**Kick-off: seated chest press with a selectable weight stack**

Commercial gyms ask us for a chest press on which the hands travel as they do with dumbbells, but which a beginner can use unsupervised. We plan 300 a year at a middle price. Processes and suppliers are open.

**Training**
- 100 kg in 5 kg steps, plus one finer step of 1 to 2 kg. Nothing loose that can get lost.
- Both arms together, or either alone.
- At least 450 mm of hand travel, with the hands coming at least 150 mm closer together.

**Fit**
- Users up to 150 kg.
- Seat height adjustable over at least 220 mm, in steps of 25 mm or less. An unlocked empty seat must not drop.
- Start depth adjustable over at least 45 mm at grip height.
- The weight selection faces the seat side.

**Strength and life**
- 150 kg hanging from any one handle leaves nothing bent.
- Ropes, belts or chains hold at least six times their working load.
- 100,000 lifts of the full stack without a crack.
- Type test to EN ISO 20957 for studio use.

**Place**
- Floor plot 1.6 m long by 1.7 m wide with the arms at rest, at any seat setting. In use the arms may reach into the aisle.
- Delivered in sections through a door 0.9 m wide and 2.0 m high, and put together on site.
- No more than 330 kg in all.
- Fixed to concrete with M12 anchors.
- Indoors, 5 to 40 °C, with sweat and daily disinfectant.

**Design reasoning**

**What the numbers ask for**

Twenty plates give the 5 kg steps. With the plate and stem that always rise, and the finer weight, about 107 kg moves, or 1.05 kN. The other main cases are a 150 kg user on the seat's nose and the same 1.47 kN at the outer end of one handle.

**Arms that hang and converge**

The arms hang from overhead pivots, so the way to the seat stays open and gravity brings them back. The side grips lie 749 mm from the pivot line; 40° of swing (0.70 rad) gives 520 mm of travel. A 500 mm arm would need 52° just for the required 450 mm, and the hands would follow a much rounder path.

Sliding handles could bring the hands together, but they would add a wearing joint at each hand. Instead each hub is skewed 12° in plan and tilted 3°. Over 40° a hand goes 437 mm forward and 246 mm up, so it moves in by 437 × tan 12° + 246 × tan 3°, about 106 mm. The hands close by about 210 mm.

Each hub runs on two 6006 bearings on a 30 mm S355 axle. With 1.47 kN at the grip's end, 0.56 m from the axle's shoulder in plan, the bending stress is 830 N·m / 2,650 mm³, about 310 MPa against a yield of 345 for bar this thick. This is why the axle isn't S235.

**Two arms, one stack**

A rigid yoke would rule out one-armed work. A separate rope from each arm to the stack would leave the idle one slack by about 190 mm. So one rope runs from arm to arm and passes under the upper pulley of a floating block, and either arm lifts the block by half of its pull. A second rope, anchored on the base rail, passes over the block's lower pulley and on to the stack, which rises twice as far as the block. The stack therefore rises by the sum of both pulls: about 380 mm for a 40° press, with 514 mm free. Rope tension holds an idle arm on its rubber buffer.

The first pulley on each side sits in a swivel, because the rope has to follow an arm that moves inward. Both ropes carry the stack's 1.05 kN. The 4 mm core, coated to 5 mm, ends in ferrules that hold 9 kN. The ropes bend at a pitch diameter of 106 mm, 21 times their own. Threaded ends take up slack, 11 mm at each of four.

**Where the stack stands**

In line behind the back pad it would keep the machine to the 1.3 m across the handles, but the pin would be behind the sitter. The 1.7 m plot has room at the side, so the tower stands to the user's right, turned 12° toward the seat.

The plates are 275 × 100 × 25 mm steel bar, 4.98 kg each after drilling, on two 20 mm rods. Each lands on two polyethylene flanges, the lowest on rubber bumpers, so no plate strikes another. The finer step is a 1.5 kg weight, guided by one of these rods and a thin third one, and parked at the top by a sprung plunger. Its knob draws the plunger and lowers the weight onto the stack, and it can't come off.

The rear shroud has no window. At full rise the top plate reaches 1,184 mm, and in an opening at that height it could crush fingers. The front shroud still has this hazard: its slot, in which the pin and the small weight's knob travel, is 120 mm wide and open up to 1,396 mm. It needs a guard that lets both through but keeps fingers off the moving plates; its shape is to be worked out.

**A seat that locks under its sitter**

The upright leans 15.5°, and the seat carriage runs on it on rollers, wheels and acetal shoes. A sprung pawl drops into a rack with a 20 mm pitch: 14 positions over 260 mm, or 250 mm of height. The loaded flank is square to the line from the pawl's pivot, so the sitter's weight doesn't turn the pawl out. A gas spring of 180 to 240 N carries the empty seat.

The back pad hinges at its foot and has three notches 4° apart. At the height of the side grips, 480 mm above the hinge, the 8° between the outer two shift the chest by 67 mm. The hanging grips lie only about 345 mm above it, where the shift is 48 mm; notches 3.1° apart would give 37 mm there, 8 too few.

**Frame in sections**

The main frame is mostly 50 × 120 × 3 mm box tube in S235. The tower's posts have 2.5 mm walls to save mass. Its sill and head tube have 4 mm, because they take the stack's load in the middle of a wide wall. So do the base rail and the tower's pulley stub, where the pulley cheeks pull on such a wall. Two bolted beams join tower and frame, with sleeves through the tubes so that the M12 bolts can't crush them. Each of the four feet has a 14 mm hole for its anchor.

**Processes for 300 a year**

- Tubes are sawn, drilled in a jig, bent on a mandrel where needed, MIG welded and powder coated. Flat pieces are laser cut, mostly from 4, 5 and 8 mm plate.
- Axles, hubs, rollers and cable bolts are turned. Hub seats are bored after welding.
- Only the plate bushes, 12,000 a year, justify an injection mould. The top cap is vacuum formed, which asks for draft and generous radii.
- Pads are plywood, foam and sewn vinyl.
- Pulleys, bearings, rod ends, gas spring, plunger, rope and fasteners are bought.

Acetal swells in warm, damp air, so the wheel and roller seats are bored 0.2 mm under the bearing's 37 mm ring to keep their grip at 40 °C.

**Order of assembly**

1. Stand the tower and bolt on the lower beam. Put in the rods, then slide bumpers, plates, top plate and finer weight over their tops; the rod bar closes them.
2. Lay in the stack's rope, then fit the tower's pulleys, front shroud and upper beam, and bolt on the main frame.
3. Fit arms, swivels and block. Each rope arrives finished and is laid in before its pulleys; the 29 mm between pulley cheeks passes its 25 mm end.
4. Fit rear shroud and cap, then tracks, rack, carriage, gas spring and back. Test under load.

**Check against the brief**

| Target | Verdict |
|---|---|
| 100 kg in 5 kg steps, finer step, nothing loose | Met: 20 × 4.98 kg, and 1.5 kg; the selector pin is tethered and the small weight stays on its rods |
| Either arm alone | Met; the stack then rises half as far |
| Hand travel, closing | Met: 520 mm, about 210 mm |
| Seat range, step | Met: 250 mm, 19 mm |
| Empty seat stays up | Met by estimate: at least 146 N of lift along the track against 101 N of seat |
| Start depth | Met: 67 mm at the side grips, 48 mm at the lower, hanging grips |
| Selection faces the seat side | Met |
| 150 kg user | To be tested; with the load on the seat's nose, the upper roller's bearings see an estimated 3 kN each, rated 4.15 |
| 150 kg on one handle | Axle holds by the sum above; welds to be tested |
| Rope strength | Met: 9 / 1.05 = 8.6 times |
| 100,000 full lifts | To be tested |
| EN ISO 20957 | To be tested |
| Beginner, unsupervised | Missed: the arms lack forward stops, the lever can free the seat under a sitter, and fingers can reach the moving plates through the front slot |
| Plot | Met: about 1.45 m with the seat lowest, by 1.55 m |
| Door | Met: the frame is 1.82 m high and under 0.5 m across, the tower 1.55 m high and under 0.8 m wide |
| Mass | Met by estimate: 297 kg, to be weighed |
| M12 anchors | Met |
| Sweat, disinfectant, 5 to 40 °C | Coatings and press fits to be tested |
| Middle price | Not costed |

**Where it is weakest**

- The endurance test must watch the base rail's wall beside the pulley cheeks' welds. With a 3 mm wall, estimates run from about 100,000 to 640,000 full lifts, which leaves nothing in hand at the low end. The 4 mm wall, which the tower's pulley stub has for the same cheeks and pull, cuts the bending stress to (3/4)² = 0.56 and costs about 2.5 kg in all. A weld's life goes roughly with the inverse cube of the stress, so it grows about (4/3)⁶ = 5.6 times, to 560,000 lifts at the low end.
- The pawl spring reaches an estimated 890 of 1,000 MPa with the lever at its stop.
- The top plate and stem add about 5 kg to every setting.
- Only the stack's travel stops the arms going forward, and one arm alone doesn't use it up. Each arm needs its own padded forward stop, past the longest reach, or a hard push could throw it at someone; its place is to be worked out.
- Only friction and the pawl's spring resist the lever. At a coefficient of 0.15, about 130 N on the lever would free the pawl under a 150 kg sitter. Pawl and teeth must hook together, so that only an unloaded seat comes free; the gas spring must lift it clear, and has under 4 mm of rise left at the top notch, so the hook's depth has to be worked out.
- The landing plate could be welded in end for end and the head tube upside down. The welding jig prevents both, with a pin for the thin rod's hole in the plate and two for the cap's screw holes in the top of the tube.

**Open points**

The model that follows has none of these, and all three hold up its release:

- a padded forward stop for each arm
- a pawl and rack that hook together
- a finger guard in the front shroud's slot

design.py (build123d, millimetres) builds the pieces and their assembly, and ends with product, the parts list, where each made piece names the folder of its shop programs. Its other words: bodies: what moves as one, the first standing still; joins: how the copies of a body hold; joints: a tree, each at 0 in the pose drawn; stops: copies that meet at the end of a range; loops: pins that close a linkage; couples: gears, screws, belts and cables; followers: pushed along until they touch; springs: their two ends; cables: drawn only; order: each copy with the way it comes from, and how far; show: about six seconds of the product at work; seat: steadied by a rider; carries: the load of its use; yearly: how many are made in a year; spec: the ratings, loads, sizes and flows of such a product. Part 1 of 3:

FILE: design.py
"""Seated chest press: two converging arms lift a 100 kg stack through two cables and a floating block."""
from math import asin, atan2, cos, degrees, hypot, radians, sin, sqrt, tan

from build123d import *


# Stock and holes
TUBE_W, TUBE_D, WALL, CORNER = 50, 120, 3, 5
LIGHT, PLATE, HEAVY = 4, 5, 8
WELD_FIT, SLIP, END_PLAY = 0.4, 0.5, 1.5  # room for what is welded in, put between cut or welded faces, and turns there
M5_HOLE, M6_HOLE, M8_HOLE, M10_HOLE, M12_HOLE, M10_RUN, M12_RUN = 5.5, 6.6, 9, 10.5, 13, 10.2, 12.3
SPINDLE = (18, 12.4)  # tube that an M12 bolt clamps, so that what is on it turns freely
RIVET_NUT = (9, 6, 12)  # M6 with a flush head
HALF_W, HALF_D = TUBE_W / 2, TUBE_D / 2
SIDES = LEFT, RIGHT = -1, 1
FACE, FLIP = Rot(90, 0, 0), Rot(180, 0, 0)  # FACE stands a flat piece up, with its top toward -y

# Main frame; weld beads are left off
LEAN, UPRIGHT_X, POST_X = 15.5, 22, 1006
RAIL_Z, TIE_Z, BOW_Z, BOW_R = 50, 1497, 1795, 180
BRACE, BRACE_X, BRACE_LEAN = (40, 80), 286, 35
FOOT, FOOT_HOLE, FOOT_SHIFT = (130, 136), 40, (19, 9, 0, 16)
FOOT_EAR = 54  # carries the anchor hole clear of the pulley stub
UPRIGHT = Pos(UPRIGHT_X, 0, 0) * Rot(0, LEAN, 0)
UPRIGHT_ENDS = [z / cos(radians(LEAN)) for z in (PLATE, BOW_Z - HALF_W)]
RAIL_X, TIE_X = (UPRIGHT_X + HALF_W / cos(radians(LEAN)) + z * tan(radians(LEAN)) for z in (RAIL_Z, TIE_Z))
RAIL_L, TIE_L = POST_X - HALF_W - RAIL_X, POST_X - HALF_W - TIE_X
BRACE_TOP, BRACE_MITRE = Pos(BRACE_X, 0, BOW_Z - HALF_W), 90 - BRACE_LEAN - LEAN
BRACE_L = (-HALF_W - (UPRIGHT.inverse() * BRACE_TOP).position.X) / cos(radians(BRACE_MITRE))

# Arms
PIVOT_X, PIVOT_Y, CONVERGE, HUB_TILT = 125, 66, 12, 3
AXLE_D, AXLE_SHOULDER, AXLE_FILLET, AXLE_NECK, SOCKET = 30, 38, 1, 22, 35
HUB_D, HUB_BORE, HUB_L, HUB_CAP = 64, 46, 145, 17
HUB_BEARING = (30, 39, 55, 13)  # 6006: bore, inner ring, outside, width
HUB_SPACER = (HUB_BORE - 4, AXLE_D + 1)
ARM_D, ARM_R, ARM_RAKE, ARM_COPE, ELBOW = 50, 100, 9, 22, 366
KNEE, KNEE_L, GRIP_RAKE = (-129, 420, 1081), 62, 20
HANDLE_D, HANDLE_WALL, GRIP_D, GRIP_BORE, GRIP_L = 32, 2.5, 40, 30, 144
COLLAR, END_CAP, END_CAP_DEEP = (56, 10), (45, 21), 15
HANDLE_L, SIDE_NECK, SIDE_SWEEP, SIDE_DROOP = COLLAR[1] + GRIP_L + END_CAP_DEEP, 58, 6, 9
CLEVIS_AT, CLEVIS_REACH, CLEVIS_T, CLEVIS_TOP, EAR_R = 279, 60, 3, 48, 22
STOP_AT, STOP_DIP, STOP_R, STOP_L, STOP_ROOT_X = 132, 4, 72, 123, 357
STOP_D, STOP_WALL = 44.45, 3.25  # 1 3/4 inch tube, 10 gauge
BUFFER = (40, 20, 23)

# Cable drive
CABLE_D, CORE_D, PITCH_R, PULLEY_D, PULLEY_W, PULLEY_HUB = 5, 4, 53, 115, 22, 7.5
PULLEY_BEARING = (10, 16.4, 30, 9)  # 6200
CHEEK_GAP, CHEEK_R, CHEEK_FOOT, KEEPER_AT = 29, 60, 69, 64  # the gap passes the cable bolt of a finished rope
CHEEK_OUT, KEEPER = CHEEK_GAP / 2 + PLATE, (10, 7, CHEEK_GAP - SLIP)
SWIVEL_X, SWIVEL_Y, SWIVEL_Z, SWIVEL_REACH, SWIVEL_DROP = 722, 150, 1486, 84, 23
BARREL_D, BARREL_BORE, BARREL_SEAT, BARREL_L, BUSH_L = 42, 30, 32, 78, 20
FORK_W, FORK_GAP, FORK_REACH, FORK_R = 48, 86, 32, 10
FORK_TUBE, FORK_STUB = (40, 40), SWIVEL_Y - FORK_REACH - HEAVY - HALF_D
BUSH_FLANGE, SHORT_SPINDLE = (FORK_GAP - END_PLAY - BARREL_L) / 2, FORK_GAP - SLIP
BLOCK_X, BLOCK_Z, BLOCK_SPAN, BLOCK_REACH = 667, 296, 143, 84
ANCHOR_H, EYE_W, EYE_BALL, EYE_L = 27, 21, 28.5, 64  # rod end ISO 12240-4, M16
BOLT_HEAD, BOLT_SHANK, BOLT_DEEP = (25, 28), 40, 16  # each bolt can go 11 deeper, to take up slack
FERRULE = (9, CORE_D, 24)  # steel, swaged on the stripped core at each end of a rope; it lies inside the cable bolt

# Tower: x across it, y into it, about the middle of the stack
TOWER_TURN = -12
TOWER = Pos(505, 755, 0) * Rot(0, 0, TOWER_TURN)
TOWER_POST, TOWER_H, STUB_L = 293, 1545, 102
TOWER_TUBE, CROSS_TUBE = (TUBE_W, TUBE_D, 2.5), (TUBE_W, TUBE_D, 4)  # the posts; sill, head tube, base rail and pulley stub, which carry the stack or its rope
TOWER_IN, TOWER_OUT = TOWER_POST - HALF_W, TOWER_POST + HALF_W
RISER_X, STUB_PULLEY_X, GUARD_Z, GUARD, GUARD_SCREWS = 358, 361, 1353, (100, 176), (80, 158)
POST_WINDOWS = {LEFT: (40, 170, GUARD_Z + 15), RIGHT: (90, 140, GUARD_Z)}  # wide, high, middle; the rope climbs through the inner one
WINDOW_R, LANDING, LANDING_HOLE = 8, (300, TUBE_D, 10), 30
SHROUD_T, SHROUD_FLAT, SHROUD_R, SHROUD_Y, SHROUD_Z = 1, 265, 30, 92, (8, 1535)
SHROUD_LIP, SLOT_W, SLOT_Z = 1.5, 120, (85, 1396)
SLOT_RAIL, SLOT_RAIL_Z = (20, 30, 3), (78, 1520)  # an angle flush behind each side of the slot gives it a stiff, blunt edge
BRACKET, BRACKET_T, BRACKET_HOLES, BRACKET_Z = (40, 62, 30), 3, (28, 50), (200, 1230)
CAP_Z, CAP_H, CAP_SLOPE, CAP_T, TRAY_X, TRAY, TRAY_LIP = 1530, 72, 9, 2.6, 161, (170, 136), 39
CAP_PLAY = 2.5  # between the skirt and the tower
CAP_WASHER = (25, 6.4, 1.5)  # spreads a screw's load on the plastic
PLACARD = (2 * SHROUD_FLAT - 2, 69, 1)
TAPE_T, TAPE_INSET = 1, 1  # foam tape behind the placard lets the plastic grow on the steel shroud
FLANGE_END, FLANGE_BOLTS, SILL_BOLTS, WIDE_FLANGE = 20, 160, 190, 60
SLEEVE_D = 22
LOW_BEAM, LOW_BEAM_X, LOW_BEAM_AT = (TUBE_D, TUBE_W, TOWER_TUBE[2]), 701, 138
HIGH_BEAM, HIGH_BEAM_Z, HIGH_BEAM_R, HIGH_BEAM_LEAD = (50, 100), 1055, 150, 135

# Stack
WEIGHT, WEIGHTS, PINNED, STACK_Z, WEIGHT_GAP = (275, 100, 25), 20, 5, 115, 1.5
WEIGHT_PITCH = WEIGHT[2] + WEIGHT_GAP
SPOT_FACE = (50, 1)  # under each bush, cut to height from the plate's underside: the pitch is free of the bar's tolerance
TOP_Z, TOP_DEPTH, TOP_HOLE_X = STACK_Z + WEIGHTS * WEIGHT_PITCH, 80, 33
ROD_D, ROD_X, BUSH_SEAT, BUSH_DEEP, GUIDE_BUSH, BUSH_GROOVE = 20, 108, 25, 22, (32, 28), (23.5, 7)
THIN_D, THIN_X, THIN_SEAT, RED_SLEEVE = 10, -56, 14, (19, 30)
RODS = [(-ROD_X, ROD_D), (ROD_X, ROD_D), (THIN_X, THIN_D)]
ROD_BAR_Z, ROD_BAR_T, ROD_BAR_W, LUG_X = 1306, 12, 40, 200
ROPE_HOLE = (0, 10, 36)  # passes the cable bolt of a finished rope
ROD_Z = RAIL_Z - HALF_W + CROSS_TUBE[2] + 2  # a rod stands in the sill until its screw draws it up to the bar
ROD_L, ROD_LEAD, ROD_TAP, ROD_SCREW = ROD_BAR_Z - ROD_Z, 1.5, 16, {ROD_D: 8, THIN_D: 5}
STEM_D, STEM_UP, STEM_DOWN, STEM_PIN_D, STEM_TAP = 23, 77, 545, 8, 36
STEM_HOLE, STEM_PITCH = 15, WEIGHT_PITCH + 0.1  # the pitch allows for the coat on the plates
PIN_D, PIN_L, PIN_HOLE, PIN_THREAD, KNOB_DEEP, MAGNET = 10, 92, 12, 15, 20, (25.4, 12.7, 3.2)
KNOB, TETHER_D, MAGNET_SUNK = (34, 32), 4, 1.5  # sunk, the magnet lets go easily and never strikes the plate

# Add-on weight: 1.5 kg with its hanger, plunger and knob
PARK_KNOB, PARK_AT = (52, 24), (-16, 1359)
PARK_NECK, PARK_TAP = (22, 26), 14  # the neck brings the knob out in front of the shroud
PARK_PLATE, PARK_RAMP, PARK_HOLE, PARK_PLAY = (30, 12), 30, 13, 2
HANGER_Y = -ROD_BAR_W / 2 - PARK_PLATE[1] - PARK_PLAY
ADD_ON, ADD_ON_X, WEIGHT_BUSH_L = (50, WEIGHT[2]), (-WEIGHT[0] / 2, -42), 65
ADD_ON_Z = ROD_BAR_Z - PARK_PLAY - ADD_ON[1]
PLUNGER_D, PLUNGER_L, PLUNGER_STROKE = 16, 26, 10  # M16 x 1.5

# Seat: x across the upright, z along it
TRACK_Z, TRACK_T, TRACK_LIP, TRACK_CAP = (103, 583), 8, (5, 6), 30
TRACK_OUT, TRACK_SLEEVE = HALF_W + TRACK_T, 14
TRACK_BOLTS = (TRACK_Z[0] + TRACK_CAP / 2, TRACK_Z[1] - TRACK_CAP / 2)
RACK_W, RACK_PITCH, RACK_ROOT, RACK_END, SEAT_STEPS, SEAT_SET = 20, 20, 37, 43, 14, 10
ROLLER_D, SIDE_GAP = 48, 132  # the side plates of seat and back stand equally far apart
ROLLER_BEARING, ROLLER_BORE = (12, 19.5, 37, 12), 19  # 6301
ROLLER_PRESS = 0.2  # on the outer ring, so that the acetal still grips it at 40 C and damp
LONG_SPINDLE = SIDE_GAP - SLIP
ROLLER_SPACER = (LONG_SPINDLE - SHORT_SPINDLE) / 2 - ROLLER_BEARING[3]
ROLLER_X = TRACK_OUT + ROLLER_D / 2 + 0.1
WHEEL_AT, ROLLERS, PAWL_AT, NUMBER_AT = (-ROLLER_X, 422), [(ROLLER_X, 450), (ROLLER_X, 384)], (-99, 391), (0, 411)
ROLLER_SET = 1  # each way in its slots, so that a rear roller is set against its track before its bolt is tightened
WHEEL_W, WHEEL_RIM, WHEEL_SPACER = 26, 4.5, (LONG_SPINDLE - 2 * ROLLER_BEARING[3]) / 3  # a front wheel each side of the rack
SHOE_T, SHOE_Z = 25, (352, 384)  # the shoes bear on the front track, and take the sitter's overhang
PAWL_T, PAWL_REACH, PAWL_SEAT, PIVOT_TUBE = 10, 57, (-28, 14), (25, SPINDLE[0] + SLIP, SIDE_GAP - END_PLAY)
PAWL_TUBE_L = PIVOT_TUBE[2] - 2 * SHOE_T
LEVER_D, LEVER_R, LEVER_L, LEVER_OUT, LEVER_DROP, LEVER_GRIP = 15, 25, 272, 118, 30, (23, 96, 84)
SEAT_Z, SEAT_X, SEAT_PLATE, SEAT_PLATE_X = 470, -85, (230, 200), -212
CROSS_AT, CROSS_H, NOTCH_Z = (-144, 404), 30, 378
SPRING_D, SPRING_WIRE, SPRING_L = 23, 3.5, SEAT_Z - PAWL_AT[1] - PAWL_SEAT[1]
SPRING_COILS, SPRING_FREE, PEG = 11, SPRING_L + 22, (14, 45)
GAS_LUG, GAS_X, GAS_Y, GAS_STUD, GAS_NECK = 22, -301, -25, 13, 30  # stud and neck: DIN 71802 M8
GAS_BODY, GAS_STROKE = 257, 210
GAS_SHUT = GAS_BODY + 2 * GAS_NECK
GAS_OPEN = GAS_SHUT + GAS_STROKE
STOP_BLOCK, STOP_BLOCK_X, OVERRUN = (20, 12, 30), -5, 0.5  # the stop stands so far under the first tooth
SCALE_T, TICK, SEAT_SCALE = 0.8, (0.6, 0.3), (300, 27)
SEAT_TICKS = [(k - (SEAT_STEPS - 1) / 2) * RACK_PITCH for k in range(SEAT_STEPS)]

# Back: about its hinge, z along the pad
BACK_HINGE, BACK_LEAN, BACK_FRONT = 610, 12, -38
BACK_BARS, BAR, BAR_HOLES = (110, 560, 775), (60, 200), 170
LATCH_AT, LATCH_LEAN, LATCH_LIFT, LATCH_GAP, LATCH_PIN_AT = 602, 25, 8, PIVOT_TUBE[2] - 2 * LIGHT, 1181
LATCH_BOSS, LATCH_PIN_L, BACK_STEP, BACK_RANGE = 30, 137, 4, [-4, 4]
LATCH_HANDLE, LATCH_OUT, LATCH_UP = (44, -12), 60, 169
BACK_SCALE, BACK_SCALE_AT, BACK_TICKS = (96, 14), (126, 12), (-40, 0, 40)

# Pads: half outlines as (along, across, corner radius)
PAD_T, PANEL_T, COVER_T, BOARD_T, PAD_R = 60, 3, 1, 15, 18
SEAM_Z, SEAM_LAP, TURN_UNDER = 40, 6, 20
SEAT_PAD = [(0, 176, 70), (150, 176, 150), (280, 118, 150), (401, 112, 70)]
BACK_PAD = [(0, 160, 60), (400, 160, 200), (500, 125, 200), (666, 120, 50)]
HEAD_PAD = [(0, 120, 40), (157, 105, 50)]
BACK_PAD_Z, HEAD_PAD_Z = 22, 696
SEAT_SCREWS = [(SEAT_X - SEAT_PLATE_X + x, s * BAR_HOLES / 2) for x in (-80, 80) for s in SIDES]
BACK_SCREWS = [(z - BACK_PAD_Z, s * BAR_HOLES / 2) for z in BACK_BARS[:2] for s in SIDES]
HEAD_SCREWS = [(BACK_BARS[2] - HEAD_PAD_Z, s * BAR_HOLES / 2) for s in SIDES]


# ---------------------------------------------------------------- places
def at(place, x=0, y=0, z=0):
    return (place * Pos(x, y, z)).position


def way(place, x=0, y=0, z=0):
    return (at(place, x, y, z) - at(place)).normalized()


def aim(origin, z, x=(1, 0, 0)):
    """A place whose z points along z, and whose x lies as near to x as it can."""
    z, x = Vector(z).normalized(), Vector(x)
    return Plane(origin, x - z * x.dot(z), z).location


def polar(r, angle):
    return r * cos(radians(angle)), r * sin(radians(angle))


def pair(place, gap, t=PLATE):
    """Two flat pieces, one each side of a gap."""
    return [place * Pos(0, 0, gap / 2), place * Pos(0, 0, -gap / 2 - t)]


def ends(place, span):
    """The two ends of a span, each facing outward."""
    return [place * Pos(0, 0, span / 2), place * FLIP * Pos(0, 0, span / 2)]


def arm_corners(side):
    knee = Vector(KNEE[0], side * KNEE[1], KNEE[2])
    return [at(ARM[side], z=ARM_COPE), at(ARM[side], z=ELBOW), knee, knee + way(Rot(0, -GRIP_RAKE, 0), z=-1) * KNEE_L]


def handle_places(side):
    """The collars of the hanging handle and of the side handle, which leaves the arm at its knee."""
    corners = arm_corners(side)
    root = FilletPolyline(*corners[1:], radius=ARM_R).edges().filter_by(GeomType.CIRCLE)[0] @ 0.25
    out = Vector(tan(radians(SIDE_SWEEP)), side, -tan(radians(SIDE_DROOP))).normalized()
    return [aim(corners[3], corners[3] - corners[2], (1, -1, 0)), aim(root + out * SIDE_NECK, out, (0, 0, -1))]


def latch_pin_seen(back, lift):
    """Where the frame's pin lies on the latch plate, with the back tilted and the latch lifted."""
    latch = BACK * Rot(0, back, 0) * Pos(0, 0, LATCH_AT) * Rot(0, LATCH_LEAN - BACK_LEAN - lift, 0) * FACE
    return at(latch.inverse() * CATCH)


AXLE = {s: aim((PIVOT_X, s * PIVOT_Y, BOW_Z), (-tan(radians(CONVERGE)), s, tan(radians(HUB_TILT)))) for s in SIDES}
HUB = {s: AXLE[s] * Pos(0, 0, AXLE_NECK + HUB_L / 2) for s in SIDES}
DOWN = {s: way(HUB[s], z=s).cross(way(Rot(0, -ARM_RAKE, 0), x=1)) for s in SIDES}
ARM = {s: aim(at(HUB[s]), DOWN[s], DOWN[s].cross(way(HUB[s], z=s))) for s in SIDES}
HANDLE = {s: handle_places(s) for s in SIDES}
STOP_PADS = [ARM[s] * Pos(ARM_D / 2, 0, STOP_AT) * Rot(0, 90, 0) for s in SIDES]
STOP = {s: pad * Pos(0, 0, PLATE) * Rot(0, -STOP_DIP, 0) * Pos(0, 0, BUFFER[1] + HEAVY) for s, pad in zip(SIDES, STOP_PADS)}
STOP_ROOT = {s: Pos(STOP_ROOT_X, s * HALF_D, BOW_Z - HALF_W) for s in SIDES}
LEAD = {s: Vector(SWIVEL_X, s * SWIVEL_Y, SWIVEL_Z - SWIVEL_DROP + PITCH_R) for s in SIDES}
CLEVIS = {s: aim(at(ARM[s], z=CLEVIS_AT), DOWN[s], LEAD[s] - at(ARM[s], z=CLEVIS_AT)) for s in SIDES}
SWIVEL = {s: aim((SWIVEL_X, s * SWIVEL_Y, SWIVEL_Z), (0, 0, 1), LEAD[s] - at(CLEVIS[s], CLEVIS_REACH)) for s in SIDES}
ANCHOR = Pos(BLOCK_X - PITCH_R, 0, RAIL_Z + HALF_W + ANCHOR_H)
PULLEYS = [
    *[SWIVEL[s] * Pos(-SWIVEL_REACH, 0, -SWIVEL_DROP) * FACE for s in SIDES],
    aim((BLOCK_X, 0, BLOCK_Z + BLOCK_SPAN), (-1, 0, 0), (0, 1, 0)),
    Pos(BLOCK_X, 0, BLOCK_Z) * FACE,
    Pos(BLOCK_X + PITCH_R, 0, RAIL_Z + HALF_W + CHEEK_FOOT) * Rot(0, 0, TOWER_TURN - 90) * Pos(-PITCH_R, 0, 0) * FACE,
    TOWER * Pos(STUB_PULLEY_X, -PITCH_R, RAIL_Z + HALF_W + CHEEK_FOOT) * Rot(0, 0, 90) * FACE,
    TOWER * Pos(RISER_X - PITCH_R, 0, GUARD_Z) * FACE,
    TOWER * Pos(PITCH_R, 0, TOWER_H - TUBE_W - CHEEK_FOOT) * FACE * Rot(0, 0, 180),
]
KEEPERS = [PULLEYS[k] * Pos(s * KEEPER_AT, 0, 0) * Rot(turn, 0, 0)
           for k, s, turn in [(2, 1, 0), (2, -1, 180), (3, 1, 180), (3, -1, 180), (4, 1, 180), (5, 1, 180), (7, 1, 0)]]
BALLS = [*[CLEVIS[s] * Pos(CLEVIS_REACH, 0, 0) * Rot(-90, 0, 0) for s in SIDES], ANCHOR * FACE]
EYES = [*[aim(at(b), at(p, y=PITCH_R) - at(b), way(b, y=-1)) for b, p in zip(BALLS, PULLEYS[:2])], ANCHOR]
TOP = TOWER * Pos(0, 0, TOP_Z)
SOCKETS = [*[eye * Pos(0, 0, EYE_L) for eye in EYES], TOP * Pos(0, 0, STEM_UP)]  # mouths that take the cable bolts
STACK = [TOP * Pos(0, 0, -k * WEIGHT_PITCH) for k in range(1, WEIGHTS + 1)]
PIN = STACK[PINNED - 1] * Pos(0, -WEIGHT[1] / 2, WEIGHT[2] / 2) * FACE
PARK = TOWER * Pos(PARK_AT[0], HANGER_Y - HEAVY, PARK_AT[1]) * FACE  # the plunger's seat on the hanger
ADD_ON_BUSHES = [TOWER * Pos(x, 0, ADD_ON_Z) * FLIP for x in (-ROD_X, THIN_X)]
BEAM_ENDS = [  # the middle of the tube that each flange is bolted to, z toward the flange
    aim((LOW_BEAM_X, 0, RAIL_Z), (0, 1, 0)),
    TOWER * Pos(LOW_BEAM_AT, 0, RAIL_Z) * FACE,
    TOWER * Pos(TOWER_POST, 0, HIGH_BEAM_Z) * FACE * Rot(0, 0, 90),
    aim((POST_X, 0, HIGH_BEAM_Z), (0, 1, 0), (0, 0, 1)),
]
LOW_RUN = at(BEAM_ENDS[1], z=HALF_D + HEAVY) - at(BEAM_ENDS[0], z=HALF_D + HEAVY)
LOW_SKEW = degrees(atan2(-LOW_RUN.X, LOW_RUN.Y))
HIGH_END = at(BEAM_ENDS[3], z=HALF_D + HEAVY)
GUARD_PLACE = TOWER * aim((TOWER_OUT, 0, GUARD_Z), (1, 0, 0), (0, 1, 0))
GUARD_SPOTS = [(s * GUARD_SCREWS[0] / 2, t * GUARD_SCREWS[1] / 2) for s in SIDES for t in SIDES]
BRACKETS = [TOWER * aim((s * TOWER_IN, f * (SHROUD_Y - SHROUD_T), z), (0, 0, s * f), (-s, 0, 0))
            for f in SIDES for s in SIDES for z in BRACKET_Z]
PLACARD_PLACE = TOWER * Pos(0, -SHROUD_Y, CAP_Z - PLACARD[1] - 1) * FACE
CAP_NUTS = [TOWER * Pos(s * TRAY_X, 0, TOWER_H) for s in SIDES]

COVER_SCREWS = [  # the face of each rivet nut, and the thickness that is screwed to it
    *[(bracket * Pos(0, BRACKET_HOLES[1], 0) * Rot(0, 90, 0), BRACKET_T) for bracket in BRACKETS],
    *[(bracket * Pos(BRACKET_HOLES[0], 0, 0) * FACE, SHROUD_T) for bracket in BRACKETS[4:]],
    *[(face, CAP_T + CAP_WASHER[2]) for face in CAP_NUTS],
    *[(GUARD_PLACE * Pos(spot), PLATE) for spot in GUARD_SPOTS],
]
CARRIAGE = UPRIGHT * FACE
PAWL = CARRIAGE * Pos(*PAWL_AT)
LEVER = PAWL * Pos(0, 0, -(PAWL_T + LEVER_D) / 2) * Rot(0, 0, 180 + LEVER_DROP)
SPRING = UPRIGHT * Pos(PAWL_AT[0] + PAWL_SEAT[0], 0, SEAT_Z - SPRING_L)
GAS_ENDS = [UPRIGHT * Pos(-HALF_W - GAS_LUG, GAS_Y, 70) * FACE * Rot(0, 0, 90),
            UPRIGHT * Pos(GAS_X, GAS_Y, SEAT_Z - GAS_LUG) * FACE * Rot(0, 0, 180)]

GAS_RUN = at(GAS_ENDS[1]) - at(GAS_ENDS[0])
GAS_RISE = GAS_RUN.dot(way(UPRIGHT, z=1))
SEAT_RANGE = [(1 - SEAT_SET) * RACK_PITCH - OVERRUN, sqrt(GAS_OPEN**2 - GAS_RUN.length**2 + GAS_RISE**2) - GAS_RISE]
SEAT_STOP = UPRIGHT * Pos(STOP_BLOCK_X, HALF_D + STOP_BLOCK[1] / 2, NOTCH_Z + SEAT_RANGE[0] - STOP_BLOCK[2])
BACK = Pos(at(UPRIGHT, -HALF_W - BARREL_D / 2, 0, BACK_HINGE)) * Rot(0, BACK_LEAN, 0)
BACK_BARREL_L = SIDE_GAP - FORK_GAP + BARREL_L
LATCH = BACK * Pos(0, 0, LATCH_AT) * Rot(0, LATCH_LEAN - BACK_LEAN, 0) * FACE
CATCH = CARRIAGE * Pos(HALF_W + LATCH_BOSS / 2, LATCH_PIN_AT)
PADS = [UPRIGHT * Pos(SEAT_X, 0, SEAT_Z + PLATE) * Rot(0, 0, 180),
        *[BACK * Pos(BACK_FRONT - PLATE, 0, z) * Rot(0, -90, 0) for z in (BACK_PAD_Z, HEAD_PAD_Z)]]
PAD_SCREWS = [pad * Pos(spot) for pad, spots in zip(PADS, (SEAT_SCREWS, BACK_SCREWS, HEAD_SCREWS)) for spot in spots]
SLEEVES = [end * Pos(s * span / 2, 0, -HALF_D)
           for end, span in zip(BEAM_ENDS, (FLANGE_BOLTS, SILL_BOLTS, FLANGE_BOLTS, FLANGE_BOLTS)) for s in SIDES]
# Through bolts, each as (under the nut, under the head)
BEAM_BOLTS = [ends(sleeve * Pos(0, 0, (TUBE_D + HEAVY) / 2) * Rot(turn, 0, 90), TUBE_D + HEAVY)
              for sleeve, turn in zip(SLEEVES, (180, 180, 0, 0, 0, 0, 180, 180))]
CROSS_BOLTS = [*[ends(CARRIAGE * Pos(spot), SIDE_GAP + 2 * PLATE) for spot in (WHEEL_AT, *ROLLERS, PAWL_AT)],
               *[ends(place, SIDE_GAP + 2 * LIGHT) for place in (BACK * FACE, LATCH)]]
CATCH_BOLT = ends(CATCH, LATCH_PIN_L)
EYE_BOLTS = [*[ends(ball, ARM_D + 2 * CLEVIS_T) for ball in BALLS[:2]], ends(BALLS[2], EYE_W + SLIP + 2 * PLATE)]
M12_NUTS = [*[bolt[0] for bolt in (*BEAM_BOLTS, *CROSS_BOLTS, CATCH_BOLT)], BEAM_BOLTS[0][1], BEAM_BOLTS[1][1],
            *[end for s in SIDES for end in ends(SWIVEL[s], FORK_GAP + 2 * HEAVY)]]
DOME_NUTS = [end for pulley in PULLEYS for end in ends(pulley, 2 * CHEEK_OUT)]


# ---------------------------------------------------------------- common shapes
def rounded(*corners):
    """A polygon from corners (x, y) or (x, y, radius)."""
    with BuildSketch() as sketch:
        with BuildLine():
            Polyline([corner[:2] for corner in corners], close=True)
        make_face()
        for x, y, *radius in corners:
            if radius:
                fillet(sketch.vertices().sort_by_distance((x, y, 0))[0], radius[0])
    return sketch.sketch


def plate(outline, holes=(), t=PLATE):
    """A flat piece on z = 0, with holes (x, y, diameter)."""
    with BuildPart() as part:
        with BuildSketch():
            add(outline)
            for x, y, d in holes:
                with Locations((x, y)):
                    Circle(d / 2, mode=Mode.SUBTRACT)
        extrude(amount=t)
    return part.part


def turned(*corners):
    """A piece turned about z, from corners (radius, z) or (radius, z, fillet)."""
    with BuildPart() as part:
        with BuildSketch(Plane.XZ):
            add(rounded(*corners))
        revolve(axis=Axis.Z)
    return part.part


def ring(d, bore, length):
    return turned((bore / 2, 0), (d / 2, 0), (d / 2, length), (bore / 2, length))


def drilled(piece, holes):
    """The piece less holes (mouth, direction, diameter, depth)."""
    with BuildPart() as part:
        add(piece)
        for mouth, along, d, depth in holes:
            with BuildSketch(Plane(mouth, z_dir=along)):
                Circle(d / 2)
            extrude(amount=depth, mode=Mode.SUBTRACT)
    return part.part


def box_section(w=TUBE_W, h=TUBE_D, wall=WALL):
    with BuildSketch() as sketch:
        RectangleRounded(w, h, CORNER)
        offset(amount=-wall, mode=Mode.SUBTRACT)
    return sketch.sketch


def round_section(d, wall=0):
    with BuildSketch() as sketch:
        Circle(d / 2)
        if wall:
            Circle(d / 2 - wall, mode=Mode.SUBTRACT)
    return sketch.sketch


def box_tube(z0, z1, mitres=(0, 0), size=(TUBE_W, TUBE_D)):
    """Box tube along z, with its ends mitred about y."""
    with BuildPart() as part:
        with BuildSketch(Plane.XY.offset(z0 - size[0])):
            add(box_section(*size))
        extrude(amount=z1 - z0 + 2 * size[0])
        for z, mitre, keep in zip((z0, z1), mitres, (Keep.TOP, Keep.BOTTOM)):
            split(bisect_by=Plane((0, 0, z), z_dir=(-tan(radians(mitre)), 0, 1)), keep=keep)
    return part.part


def bent(section, corners, radius):
    """A section bent through the corners; its x lies toward the first bend."""
    a, b, c = map(Vector, corners[:3])
    with BuildPart() as part:
        with BuildLine():
            FilletPolyline(*corners, radius=radius)
        with BuildSketch(aim(a, b - a, c - b)):
            add(section)
        sweep()
    return part.part


def flange_holes(z, span=FLANGE_BOLTS):
    return [((0, -HALF_D, z + s * span / 2), (0, 1, 0), SLEEVE_D + WELD_FIT, TUBE_D) for s in SIDES]


# ---------------------------------------------------------------- main frame and beams
BOW_CORNERS = [(0, 0, PLATE), (0, 0, BOW_Z), (PIVOT_X + HALF_W - POST_X, 0, BOW_Z)]
UPRIGHT_HOLES = [((-HALF_W, 0, z), (1, 0, 0), TRACK_SLEEVE + WELD_FIT, TUBE_W) for z in TRACK_BOLTS]
CARRIER_HOLES = [((0, s * PIVOT_Y, 0), way(AXLE[s], z=-1), AXLE_D, SOCKET + 2) for s in SIDES]


def make_base_rail():
    return drilled(box_tube(0, RAIL_L, (-LEAN, 0), CROSS_TUBE), flange_holes(LOW_BEAM_X - RAIL_X))


def make_upright():
    return drilled(box_tube(*UPRIGHT_ENDS, (LEAN, LEAN)), UPRIGHT_HOLES)


def make_bow():
    return drilled(bent(box_section(), BOW_CORNERS, BOW_R), flange_holes(HIGH_BEAM_Z))


def make_tie():
    return box_tube(0, TIE_L, (-LEAN, 0))


def make_brace():
    return box_tube(0, BRACE_L, (-BRACE_LEAN, BRACE_MITRE), BRACE)


def make_foot_plate():
    return plate(RectangleRounded(*FOOT, 18), [(FOOT_HOLE, 0, 14)])


def make_tower_foot():
    outline = Pos(0, FOOT_EAR / 2) * RectangleRounded(FOOT[0], FOOT[1] + FOOT_EAR, 18)
    return plate(outline, [(FOOT_HOLE, FOOT[1] / 2 + FOOT_EAR - 25, 14)])


def make_pivot_carrier():
    with BuildPart() as part:
        with BuildSketch(Plane.XZ):
            RectangleRounded(TUBE_W, TUBE_W, 2)
        extrude(amount=2 * PIVOT_Y, both=True)
        for mouth, inward, d, deep in CARRIER_HOLES:
            split(bisect_by=Plane(mouth, z_dir=inward))
            with Locations(Plane(mouth, z_dir=inward).offset(deep)):  # the drill's point
                Cone(d / 2, 0, d / 2 * tan(radians(31)), align=(Align.CENTER, Align.CENTER, Align.MIN), mode=Mode.SUBTRACT)
    return drilled(part.part, CARRIER_HOLES)


def make_axle():  # a g6 journal for 6006, tapped M10 for the cap's screw
    r, shoulder, tip = AXLE_D / 2, AXLE_SHOULDER / 2, AXLE_NECK + HUB_L - 1
    return turned((0, -SOCKET), (r - 1, -SOCKET), (r - 0.05, 1 - SOCKET), (r - 0.05, 0), (shoulder, 0), (shoulder, AXLE_NECK),
                  (r - 0.01, AXLE_NECK, AXLE_FILLET), (r - 0.01, tip - 2), (r - 2, tip), (5, tip), (5, tip - 25), (0, tip - 25))


def stop_corners(side):
    start, knee = (at(STOP[side], z=z) - at(STOP_ROOT[side]) for z in (0, STOP_L))
    return [start, knee, -knee.normalized() * STOP_D]


def make_stop_tube(side):
    """Its root is notched over the lower corner of the bow."""
    with BuildPart() as part:
        add(bent(round_section(STOP_D, STOP_WALL), stop_corners(side), STOP_R))
        with Locations((0, -side * HALF_D, HALF_D)):
            Box(2 * TUBE_D, TUBE_D, TUBE_D, mode=Mode.SUBTRACT)
    return part.part


def make_stop_disc():  # tapped M8 for the buffer's stud
    return plate(Circle(25), [(0, 0, 8)], HEAVY)


def make_flange(width=TUBE_W, span=FLANGE_BOLTS):
    return plate(RectangleRounded(span + 2 * FLANGE_END, width, 15), [(s * span / 2, 0, M12_HOLE) for s in SIDES], HEAVY)


def make_bolt_sleeve():  # keeps a beam bolt from crushing the tube
    return ring(SLEEVE_D, M12_HOLE, TUBE_D)


def make_lower_beam():
    return box_tube(0, LOW_RUN.length, (-LOW_SKEW, TOWER_TURN - LOW_SKEW), LOW_BEAM)


def upper_beam_corners():
    start, knee = (at(BEAM_ENDS[2], z=HALF_D + HEAVY + z) - HIGH_END for z in (0, HIGH_BEAM_LEAD))
    return [start, knee, -knee.normalized() * 16]


def make_upper_beam():
    with BuildPart() as part:
        add(bent(box_section(*HIGH_BEAM), upper_beam_corners(), HIGH_BEAM_R))
        split(bisect_by=Plane.XZ, keep=Keep.BOTTOM)
    return part.part


# ---------------------------------------------------------------- arms
def arm_path(side):
    return [at(ARM[side].inverse(), *corner) for corner in arm_corners(side)]


def arm_holes(side):
    """The cope for the hub, and the hole that the side handle is let into."""
    handle = ARM[side].inverse() * HANDLE[side][1]
    return [((0, -ARM_D / 2, 0), (0, 1, 0), HUB_D, ARM_D), (at(handle), way(handle, z=-1), HANDLE_D + WELD_FIT, SIDE_NECK)]


def make_arm(side):
    return drilled(bent(round_section(ARM_D, WALL), arm_path(side), ARM_R), arm_holes(side))


def seated_tube(d, bore, length, seat, deep):
    """Thick tube about z = 0, with a bored seat in each end."""
    with BuildPart() as part:
        Cylinder(d / 2, length)
        with Locations(*ends(Location(), length)):
            CounterBoreHole(bore / 2, seat / 2, deep)
        rims = part.edges().filter_by(GeomType.CIRCLE).group_by(Axis.Z)
        chamfer(rims[0] + rims[-1], 0.8)
    return part.part


HUB_SEAT = (HUB_BEARING[2] - 0.015, HUB_BEARING[3] + 0.15)  # M7 for 6006; so deep that the cap's screw doesn't load the balls


def make_hub():
    return seated_tube(HUB_D, HUB_BORE, HUB_L, *HUB_SEAT)


def make_hub_cap():
    """Its boss clamps the inner rings; countersunk for ISO 10642 M10."""
    boss, r = AXLE_SHOULDER / 2, HUB_D / 2
    return turned((5.25, 0), (boss, 0), (boss, 1), (r, 1), (r, HUB_CAP + 1, 5), (15, HUB_CAP + 1), (14, HUB_CAP),
                  (11.2, HUB_CAP), (5.25, HUB_CAP - 5.95))


def clevis_ear(back):
    """One side of the clevis, from back behind the arm's axis out to the bolt."""
    with BuildSketch() as sketch:
        tip = CLEVIS_REACH + EAR_R
        add(rounded((-back, EAR_R), (-back, -CLEVIS_TOP), (28, -CLEVIS_TOP, 40), (tip, -14, EAR_R), (tip, EAR_R, EAR_R)))
        with Locations((CLEVIS_REACH, 0)):
            Circle(M10_HOLE / 2, mode=Mode.SUBTRACT)
    return sketch.sketch


def make_clevis():
    with BuildPart() as part:
        with BuildSketch():
            SlotCenterPoint((ARM_D, 0), (0, 0), ARM_D + 2 * CLEVIS_T)
            SlotCenterPoint((ARM_D, 0), (0, 0), ARM_D, mode=Mode.SUBTRACT)
        extrude(amount=ARM_D, both=True)
        with BuildSketch(Plane.XZ):
            add(clevis_ear(ARM_D))
        extrude(amount=ARM_D, both=True, mode=Mode.INTERSECT)
    return part.part


def make_stop_pad():
    return plate(RectangleRounded(56, 42, 12))


def make_handle(neck=0):
    return ring(HANDLE_D, HANDLE_D - 2 * HANDLE_WALL, HANDLE_L + neck)


def make_collar():
    bore, r, t = (HANDLE_D + WELD_FIT) / 2, COLLAR[0] / 2, COLLAR[1]
    return turned((bore, 0), (r, 0, 2), (r, t, 3), (bore, t))


def make_grip():  # stretched onto the handle
    return ring(GRIP_D, GRIP_BORE, GRIP_L)


END_CAP_SCREW = [((END_CAP[0] / 2, 0, END_CAP_DEEP / 2), (-1, 0, 0), 5, 10)]


def make_end_cap():
    bore, r, length = (HANDLE_D + SLIP) / 2, END_CAP[0] / 2, END_CAP[1]
    return drilled(turned((bore, 0), (r, 0, 1), (r, length, 3), (0, length), (0, END_CAP_DEEP), (bore, END_CAP_DEEP)), END_CAP_SCREW)


def make_hub_spacer():  # the hub's bore keeps it in line for the axle; its ends meet only the inner rings
    (r, bore), end, length = (d / 2 for d in HUB_SPACER), AXLE_SHOULDER / 2, HUB_L - 2 * HUB_BEARING[3]
    return turned((bore, 0), (end, 0), (r, 2), (r, length - 2), (end, length), (bore, length))


# ---------------------------------------------------------------- cable drive
def make_pulley_spacer():
    return ring(15, M10_RUN, (CHEEK_GAP - SLIP - PULLEY_BEARING[3]) / 2)


def make_keeper():
    return ring(*KEEPER)


def cheek_slots(count, span, spoke=0):
    """The arc slots of a pulley cheek; spoke sets their ends back from the radius."""
    with BuildSketch() as sketch:
        with PolarLocations(spoke, count):
            add(rounded((0, 0), polar(PULLEY_D, -span / 2), polar(PULLEY_D, span / 2)))
        Circle(44, mode=Mode.INTERSECT)
        Circle(27, mode=Mode.SUBTRACT)
        fillet(sketch.vertices(), 2.5)
    return sketch.sketch


def make_swivel_cheek():
    tab = SWIVEL_REACH - sqrt(BARREL_D**2 - CHEEK_GAP**2) / 2
    with BuildSketch() as sketch:
        Circle(CHEEK_R)
        add(rounded((0, -14), (tab, -14), (tab, CHEEK_R), (0, CHEEK_R)))
        add(cheek_slots(3, 120, 10), mode=Mode.SUBTRACT)
    return plate(sketch.sketch, [(0, 0, M10_HOLE)])


def make_block_cheek():
    """Two pairs of these slot into each other crosswise."""
    half = [(46, BLOCK_REACH, 25), (47, 36, 45), (KEEPER_AT + 12, 7, 7), (47, -60, 64)]
    with BuildSketch() as sketch:
        add(rounded(*half, *[(-x, y, r) for x, y, r in half[::-1]]))
        add(cheek_slots(2, 96), mode=Mode.SUBTRACT)
        with Locations([(s * (CHEEK_GAP + PLATE) / 2, BLOCK_SPAN / 2) for s in SIDES]):
            Rectangle(PLATE + WELD_FIT, CHEEK_R, align=(Align.CENTER, Align.MIN), mode=Mode.SUBTRACT)
    return plate(sketch.sketch, [(0, 0, M10_HOLE), *[(s * KEEPER_AT, 0, M6_HOLE) for s in SIDES]])


def make_pulley_cheek():
    outline = rounded((0, -CHEEK_FOOT), (66, -CHEEK_FOOT), (KEEPER_AT + 12, 5, 20), (45, 58, 55), (-58, 58, 56), (-58, -54, 50), (0, -58, 5))
    return plate(outline, [(0, 0, M10_HOLE), (KEEPER_AT, 0, M6_HOLE)])


def make_guard_cheek():
    """A tongue carries the outer head pulley inside the post; a fin guards it outside."""
    root, half = TOWER_OUT + PLATE - RISER_X + PITCH_R, GUARD[1] / 2 - 3
    with BuildSketch() as sketch:
        add(rounded((-20, -30, 10), (root, -30), (root, -half), (root + 8, -half, 5), (CHEEK_R + 6, 0, 55),
                    (root + 8, half, 5), (root, half), (root, 30), (-20, 30, 10)))
        for s in SIDES:
            add(rounded((root + 8, s * 8, 2.5), (47, s * 8, 2.5), (40, s * 28, 30), (root + 8, s * 42, 2.5)), mode=Mode.SUBTRACT)
    return plate(sketch.sketch, [(0, 0, M10_HOLE)])


def make_guard_flange():
    with BuildSketch() as sketch:
        RectangleRounded(*GUARD, 8)
        Rectangle(2 * CHEEK_OUT + WELD_FIT, PULLEY_D + 9, mode=Mode.SUBTRACT)
    return plate(sketch.sketch, [(*spot, M6_HOLE) for spot in GUARD_SPOTS])


def make_fork_stub():
    return box_tube(0, FORK_STUB, size=FORK_TUBE)

def make_swivel_fork():
    half, tip = FORK_GAP / 2, FORK_W / 2
    with BuildPart() as part:
        with BuildSketch(Plane.XZ):
            for t, mode in ((HEAVY, Mode.ADD), (0, Mode.SUBTRACT)):
                add(rounded((tip, half + t), (-FORK_REACH - t, half + t, FORK_R + t), (-FORK_REACH - t, -half - t, FORK_R + t),
                            (tip, -half - t)), mode=mode)
        extrude(amount=tip, both=True)
        fillet(part.edges().filter_by(Axis.Z).group_by(Axis.X)[-1], EAR_R)
        Hole(M12_RUN / 2)
    return part.part


def make_barrel(length=BARREL_L):
    return seated_tube(BARREL_D, BARREL_BORE, length, BARREL_SEAT, BUSH_L + 1)


def make_spindle(length):
    return ring(*SPINDLE, length)


def make_hinge_bush():  # its flange is shut in between the barrel and the plate beside it
    bore, r, flange = (SPINDLE[0] + SLIP) / 2, BARREL_SEAT / 2 + 0.04, BARREL_D / 2 - 2
    return turned((bore, -BUSH_L), (r - 0.6, -BUSH_L), (r, 1 - BUSH_L), (r, 0), (flange, 0), (flange, BUSH_FLANGE, 1), (bore, BUSH_FLANGE))


SWIVEL_PIN_L, SWIVEL_THREAD = 144, 24


def make_swivel_pin():
    half = SWIVEL_PIN_L / 2
    return turned((0, -half), (5, -half), (6, 1 - half), (6, half - 1), (5, half), (0, half))


def make_anchor_lug():
    half = [(36, -ANCHOR_H), (36, -8, 8), (24, 0, 15), (13, EAR_R, 20)]
    return plate(rounded(*half, *[(-x, *rest) for x, *rest in half[::-1]]), [(0, 0, M10_HOLE)])


def make_eye_sleeve():
    return ring(15.95, M10_RUN, EYE_W - 0.2)


def make_eye_spacer():
    return ring(19, M10_RUN, (ARM_D - SLIP - EYE_W) / 2)


ROPE_SCREW_Z = BOLT_SHANK + BOLT_HEAD[1] / 2
ROPE_SCREW_HOLE = [((0, -BOLT_HEAD[0] / 2, ROPE_SCREW_Z), (0, 1, 0), 10, BOLT_HEAD[0] + 4)]

ROPE_BORE, ROPE_MOUTH, FERRULE_SEAT = CABLE_D + 1, CABLE_D + 4, (FERRULE[0] + SLIP, FERRULE[2])


def cable_bolt_blank():
    top, bore, mouth, seat = BOLT_SHANK + BOLT_HEAD[1], ROPE_BORE / 2, ROPE_MOUTH / 2, FERRULE_SEAT[0] / 2
    return turned((seat, 0), (6.5, 0), (8, 1.5), (8, BOLT_SHANK), (13, BOLT_SHANK), (16, BOLT_SHANK + 3), (16, top - 3), (13, top), (mouth, top),
                  (bore, top - (mouth - bore) / tan(radians(30))), (bore, FERRULE_SEAT[1]), (seat, FERRULE_SEAT[1]))


def make_cable_bolt():
    """A hollow M16 shank, inside which the ferrule bears; two soft-tipped screws in its square head steady the rope."""
    with BuildPart() as part:
        Box(BOLT_HEAD[0], BOLT_HEAD[0], 4 * BOLT_SHANK)
        add(cable_bolt_blank(), mode=Mode.INTERSECT)
    return drilled(part.part, ROPE_SCREW_HOLE)


# ---------------------------------------------------------------- tower
def bracket_holes(side):
    y = SHROUD_Y - SHROUD_T - BRACKET_HOLES[1]
    return [((-side * HALF_W, s * y, z), (side, 0, 0), RIVET_NUT[0], WALL) for s in SIDES for z in BRACKET_Z]


POST_HOLES = [*bracket_holes(RIGHT), *flange_holes(HIGH_BEAM_Z),
              *[((HALF_W, y, GUARD_Z + z), (-1, 0, 0), RIVET_NUT[0], WALL) for y, z in GUARD_SPOTS]]
HEAD_HOLES = [((-HALF_W, 0, s * TRAY_X), (1, 0, 0), RIVET_NUT[0], CROSS_TUBE[2]) for s in SIDES]
SILL_HOLES = [*[((-HALF_W, 0, x), (1, 0, 0), d + 4, CROSS_TUBE[2]) for x, d in [*RODS, (0, LANDING_HOLE)]], *flange_holes(LOW_BEAM_AT, SILL_BOLTS)]


def make_front_post():
    return drilled(box_tube(PLATE, TOWER_H, size=TOWER_TUBE), bracket_holes(LEFT))


def make_pulley_post():
    with BuildPart() as part:
        add(box_tube(PLATE, TOWER_H, size=TOWER_TUBE))
        for side, (wide, high, z) in POST_WINDOWS.items():
            with BuildSketch(Plane.YZ), Locations((0, z)):
                RectangleRounded(wide, high, WINDOW_R)
            extrude(amount=side * TUBE_W, mode=Mode.SUBTRACT)
    return drilled(part.part, POST_HOLES)


def make_sill():
    return drilled(box_tube(-TOWER_IN, TOWER_IN, size=CROSS_TUBE), SILL_HOLES)


def make_landing_plate():  # carries the bumpers across to the sill's walls, holds the rods' feet, and has a hole under the stem
    return plate(RectangleRounded(*LANDING[:2], 5), [(0, 0, LANDING_HOLE), *[(x, 0, d + SLIP) for x, d in RODS]], LANDING[2])


def make_head_tube():
    return drilled(box_tube(-TOWER_IN, TOWER_IN, size=CROSS_TUBE), HEAD_HOLES)


ROD_BAR_HOLES = [((x, 0, ROD_BAR_T), (0, 0, -1), d, ROD_BAR_T)
                 for x, d in [(THIN_X, M5_HOLE), *[(s * x, M8_HOLE) for x in (ROD_X, LUG_X) for s in SIDES]]]
ROD_LUG_TAP = [((LUG_X, 0, ROD_BAR_T), (0, 0, -1), 8, ROD_BAR_T + 3)]


def make_rod_bar():
    """Holds the tops of the rods; it is unscrewed to slide the plates on and off."""
    end, side = LUG_X + 15, ROD_BAR_W / 2
    half = [(end, -side, 5), (end, side, 5), (70, side, 40), (25, 42, 40)]
    return drilled(plate(rounded(*half, *[(-x, y, r) for x, y, r in half[::-1]]), [ROPE_HOLE], ROD_BAR_T), ROD_BAR_HOLES)


def make_rod_lug():  # its fork spans the post's inner window
    fork = POST_WINDOWS[LEFT][0] / 2
    half = [(LUG_X - 20, ROD_BAR_W / 2, 8), (TOWER_IN - 20, 50, 20), (TOWER_IN, 50), (TOWER_IN, fork), (TOWER_IN - 20, fork, 8)]
    return drilled(plate(rounded(*half, *[(x, -y, *r) for x, y, *r in half[::-1]]), t=ROD_BAR_T), ROD_LUG_TAP)


def make_pulley_stub():
    return box_tube(0, STUB_L, size=CROSS_TUBE)


def shroud_openings(front):
    with BuildSketch() as sketch:
        with Locations((SHROUD_FLAT + TUBE_W - 4, HIGH_BEAM_Z)):
            RectangleRounded(2 * TUBE_W, FLANGE_BOLTS + 2 * FLANGE_END + 8, 3)
        if front:
            half, (low, high) = SLOT_W / 2, SLOT_Z
            add(rounded((-half, low, 40), (half, low, 40), (half, high, 58), (-half, high, 58)))
            with Locations((LOW_BEAM_AT + 13, 0)):
                RectangleRounded(TUBE_D + 24, 2 * (RAIL_Z + HALF_W + 3), 5)
        else:
            with Locations([(s * (TOWER_IN - BRACKET_HOLES[0]), z) for s in SIDES for z in BRACKET_Z]):
                Circle(3.5)
    return sketch.sketch


def make_shroud(front=True):
    edge, lip = SHROUD_FLAT + SHROUD_R, SHROUD_R + SHROUD_LIP - SHROUD_Y
    with BuildPart() as part:
        with BuildSketch(Plane.XY.offset(SHROUD_Z[0])):
            for t, mode in ((0, Mode.ADD), (SHROUD_T, Mode.SUBTRACT)):
                add(rounded((t - edge, lip), (t - edge, t - SHROUD_Y, SHROUD_R - t),
                            (edge - t, t - SHROUD_Y, SHROUD_R - t), (edge - t, lip)), mode=mode)
        extrude(amount=SHROUD_Z[1] - SHROUD_Z[0])
        with BuildSketch(Plane.XZ):
            add(shroud_openings(front))
        extrude(amount=SHROUD_Y, mode=Mode.SUBTRACT)
    return part.part


def make_rear_shroud():
    return mirror(make_shroud(False), Plane.XZ)


def make_slot_rail():  # its ends bear on the landing plate and the head tube when the shroud is pushed
    foot, leg, t = SLOT_RAIL
    with BuildPart() as part:
        with BuildSketch():
            add(rounded((0, 0), (foot, 0), (foot, t), (t, t), (t, leg), (0, leg)))
        extrude(amount=SLOT_RAIL_Z[1] - SLOT_RAIL_Z[0])
    return part.part


BRACKET_NUT_HOLE = [((BRACKET_HOLES[0], 0, 0), (0, 1, 0), RIVET_NUT[0], BRACKET_T)]


def make_shroud_bracket():
    (foot, leg, width), t = BRACKET, BRACKET_T
    with BuildPart() as part:
        with BuildSketch():
            add(rounded((0, 0, 2 * t), (foot, 0), (foot, t), (t, t, t), (t, leg), (0, leg)))
        extrude(amount=width / 2, both=True)
    return drilled(part.part, [*BRACKET_NUT_HOLE, ((0, BRACKET_HOLES[1], 0), (1, 0, 0), M6_HOLE, t)])


TRAY_FLOOR = TOWER_H - CAP_Z + CAP_T


def cap_body(inset=0):
    """The top cap's shape, less inset: it slopes to the front, with two trays that open over a low lip."""
    skirt = CAP_T + CAP_PLAY - inset
    top = Plane(Pos(0, 0, CAP_H) * Rot(CAP_SLOPE, 0, 0)).offset(-inset)
    quarter = [(TOWER_OUT + skirt, HALF_D + skirt, CORNER + 1 + skirt), (SHROUD_FLAT + SHROUD_R + skirt, HALF_D + skirt, 10 - skirt),
               (SHROUD_FLAT + SHROUD_R + skirt, SHROUD_Y + skirt, 20 + skirt)]
    half = quarter + [(-x, y, r) for x, y, r in quarter[::-1]]
    notch = TRAY[0] / 2 - 14 + inset
    with BuildPart() as part:
        with BuildSketch():
            add(rounded(*half, *[(x, -y, r) for x, y, r in half[::-1]]))
        extrude(amount=CAP_H + 20, taper=3)
        for s in SIDES:
            with BuildSketch(Plane.XY.offset(TRAY_FLOOR - inset)), Locations((s * TRAY_X, 0)):
                RectangleRounded(TRAY[0] + 2 * inset, TRAY[1] + 2 * inset, 12 + inset)
            extrude(amount=CAP_H + 20, taper=-5, mode=Mode.SUBTRACT)
        fillet(part.edges().group_by(Axis.Z)[1], 6 + inset)
        with BuildSketch(Plane.XZ), Locations([(s * TRAY_X, TRAY_LIP - inset) for s in SIDES]):
            add(rounded((-notch, 0, 5 + inset), (notch, 0, 5 + inset), (notch + 5, 60), (-notch - 5, 60)))
        extrude(amount=2 * SHROUD_Y, mode=Mode.SUBTRACT)
        fillet(part.edges(Select.NEW).filter_by_position(Axis.Z, 0, CAP_H + 10), 6 - inset)
        split(bisect_by=top, keep=Keep.BOTTOM)
        fillet(part.faces().filter_by(top).edges(), 4 - inset)
    return part.part


def make_top_cap():
    with BuildPart() as part:
        add(cap_body())
        add(cap_body(CAP_T), mode=Mode.SUBTRACT)
        with GridLocations(2 * TRAY_X, 0, 2, 1):
            Hole(M6_HOLE / 2)
    return part.part


def placard_outline():
    half, high = PLACARD[0] / 2, PLACARD[1]
    return rounded((-half, high), (-half, 24, 10), (45 - half, 0, 80), (half - 45, 0, 80), (half, 24, 10), (half, high))


def make_placard():
    return plate(placard_outline(), t=PLACARD[2])


def make_placard_tape():
    with BuildPart() as part:
        with BuildSketch():
            add(placard_outline())
            offset(amount=-TAPE_INSET)
        extrude(amount=TAPE_T)
    return part.part


PARK_PLATE_H, PARK_RAMP_H = PARK_AT[1] + 20 - ROD_BAR_Z, PARK_PLATE[1] / tan(radians(PARK_RAMP))
PARK_PLATE_HOLE = [((0, -PARK_PLATE[1], PARK_AT[1] - ROD_BAR_Z + (PARK_HOLE - PIN_D) / 2), (0, 1, 0), PARK_HOLE, PARK_PLATE[1])]


def make_park_plate():  # the plunger rides up its ramp and snaps into the hole, which leaves the weight room to rise to the bar
    wide, t = PARK_PLATE
    with BuildPart() as part:
        with BuildSketch(Plane.YZ):
            add(rounded((0, 0), (0, PARK_PLATE_H), (-t, PARK_PLATE_H), (-t, PARK_RAMP_H)))
        extrude(amount=wide / 2, both=True)
    return drilled(part.part, PARK_PLATE_HOLE)


# ---------------------------------------------------------------- stack
def down(*holes):
    """Holes (x, diameter) through a plate of the stack."""
    return [((x, 0, WEIGHT[2]), (0, 0, -1), d, WEIGHT[2]) for x, d in holes]


def across(depth, d, x=0):
    return [((x, -depth / 2, WEIGHT[2] / 2), (0, 1, 0), d, depth)]


BUSH_SEATS = [(s * ROD_X, BUSH_SEAT) for s in SIDES]
WEIGHT_HOLES, WEIGHT_PIN_HOLE = down(*BUSH_SEATS, (0, BUSH_SEAT), (THIN_X, THIN_SEAT)), across(WEIGHT[1], PIN_HOLE)
SPOT_FACES = [((x, 0, WEIGHT[2]), (0, 0, -1), *SPOT_FACE) for x, _ in BUSH_SEATS]
TOP_HOLES = down(*BUSH_SEATS, (0, STEM_D + 0.2), (THIN_X, THIN_D + 2)) + across(TOP_DEPTH, STEM_PIN_D) + across(TOP_DEPTH, STEM_PIN_D, TOP_HOLE_X)
TOP_TAPS = [((s * WEIGHT[0] / 2, 0, WEIGHT[2] / 2), (-s, 0, 0), 6, 24) for s in SIDES]
STEM_HOLES = [((0, -STEM_D / 2, WEIGHT[2] / 2 - k * STEM_PITCH), (0, 1, 0), STEM_HOLE if k else STEM_PIN_D, STEM_D)
              for k in range(WEIGHTS + 1)]
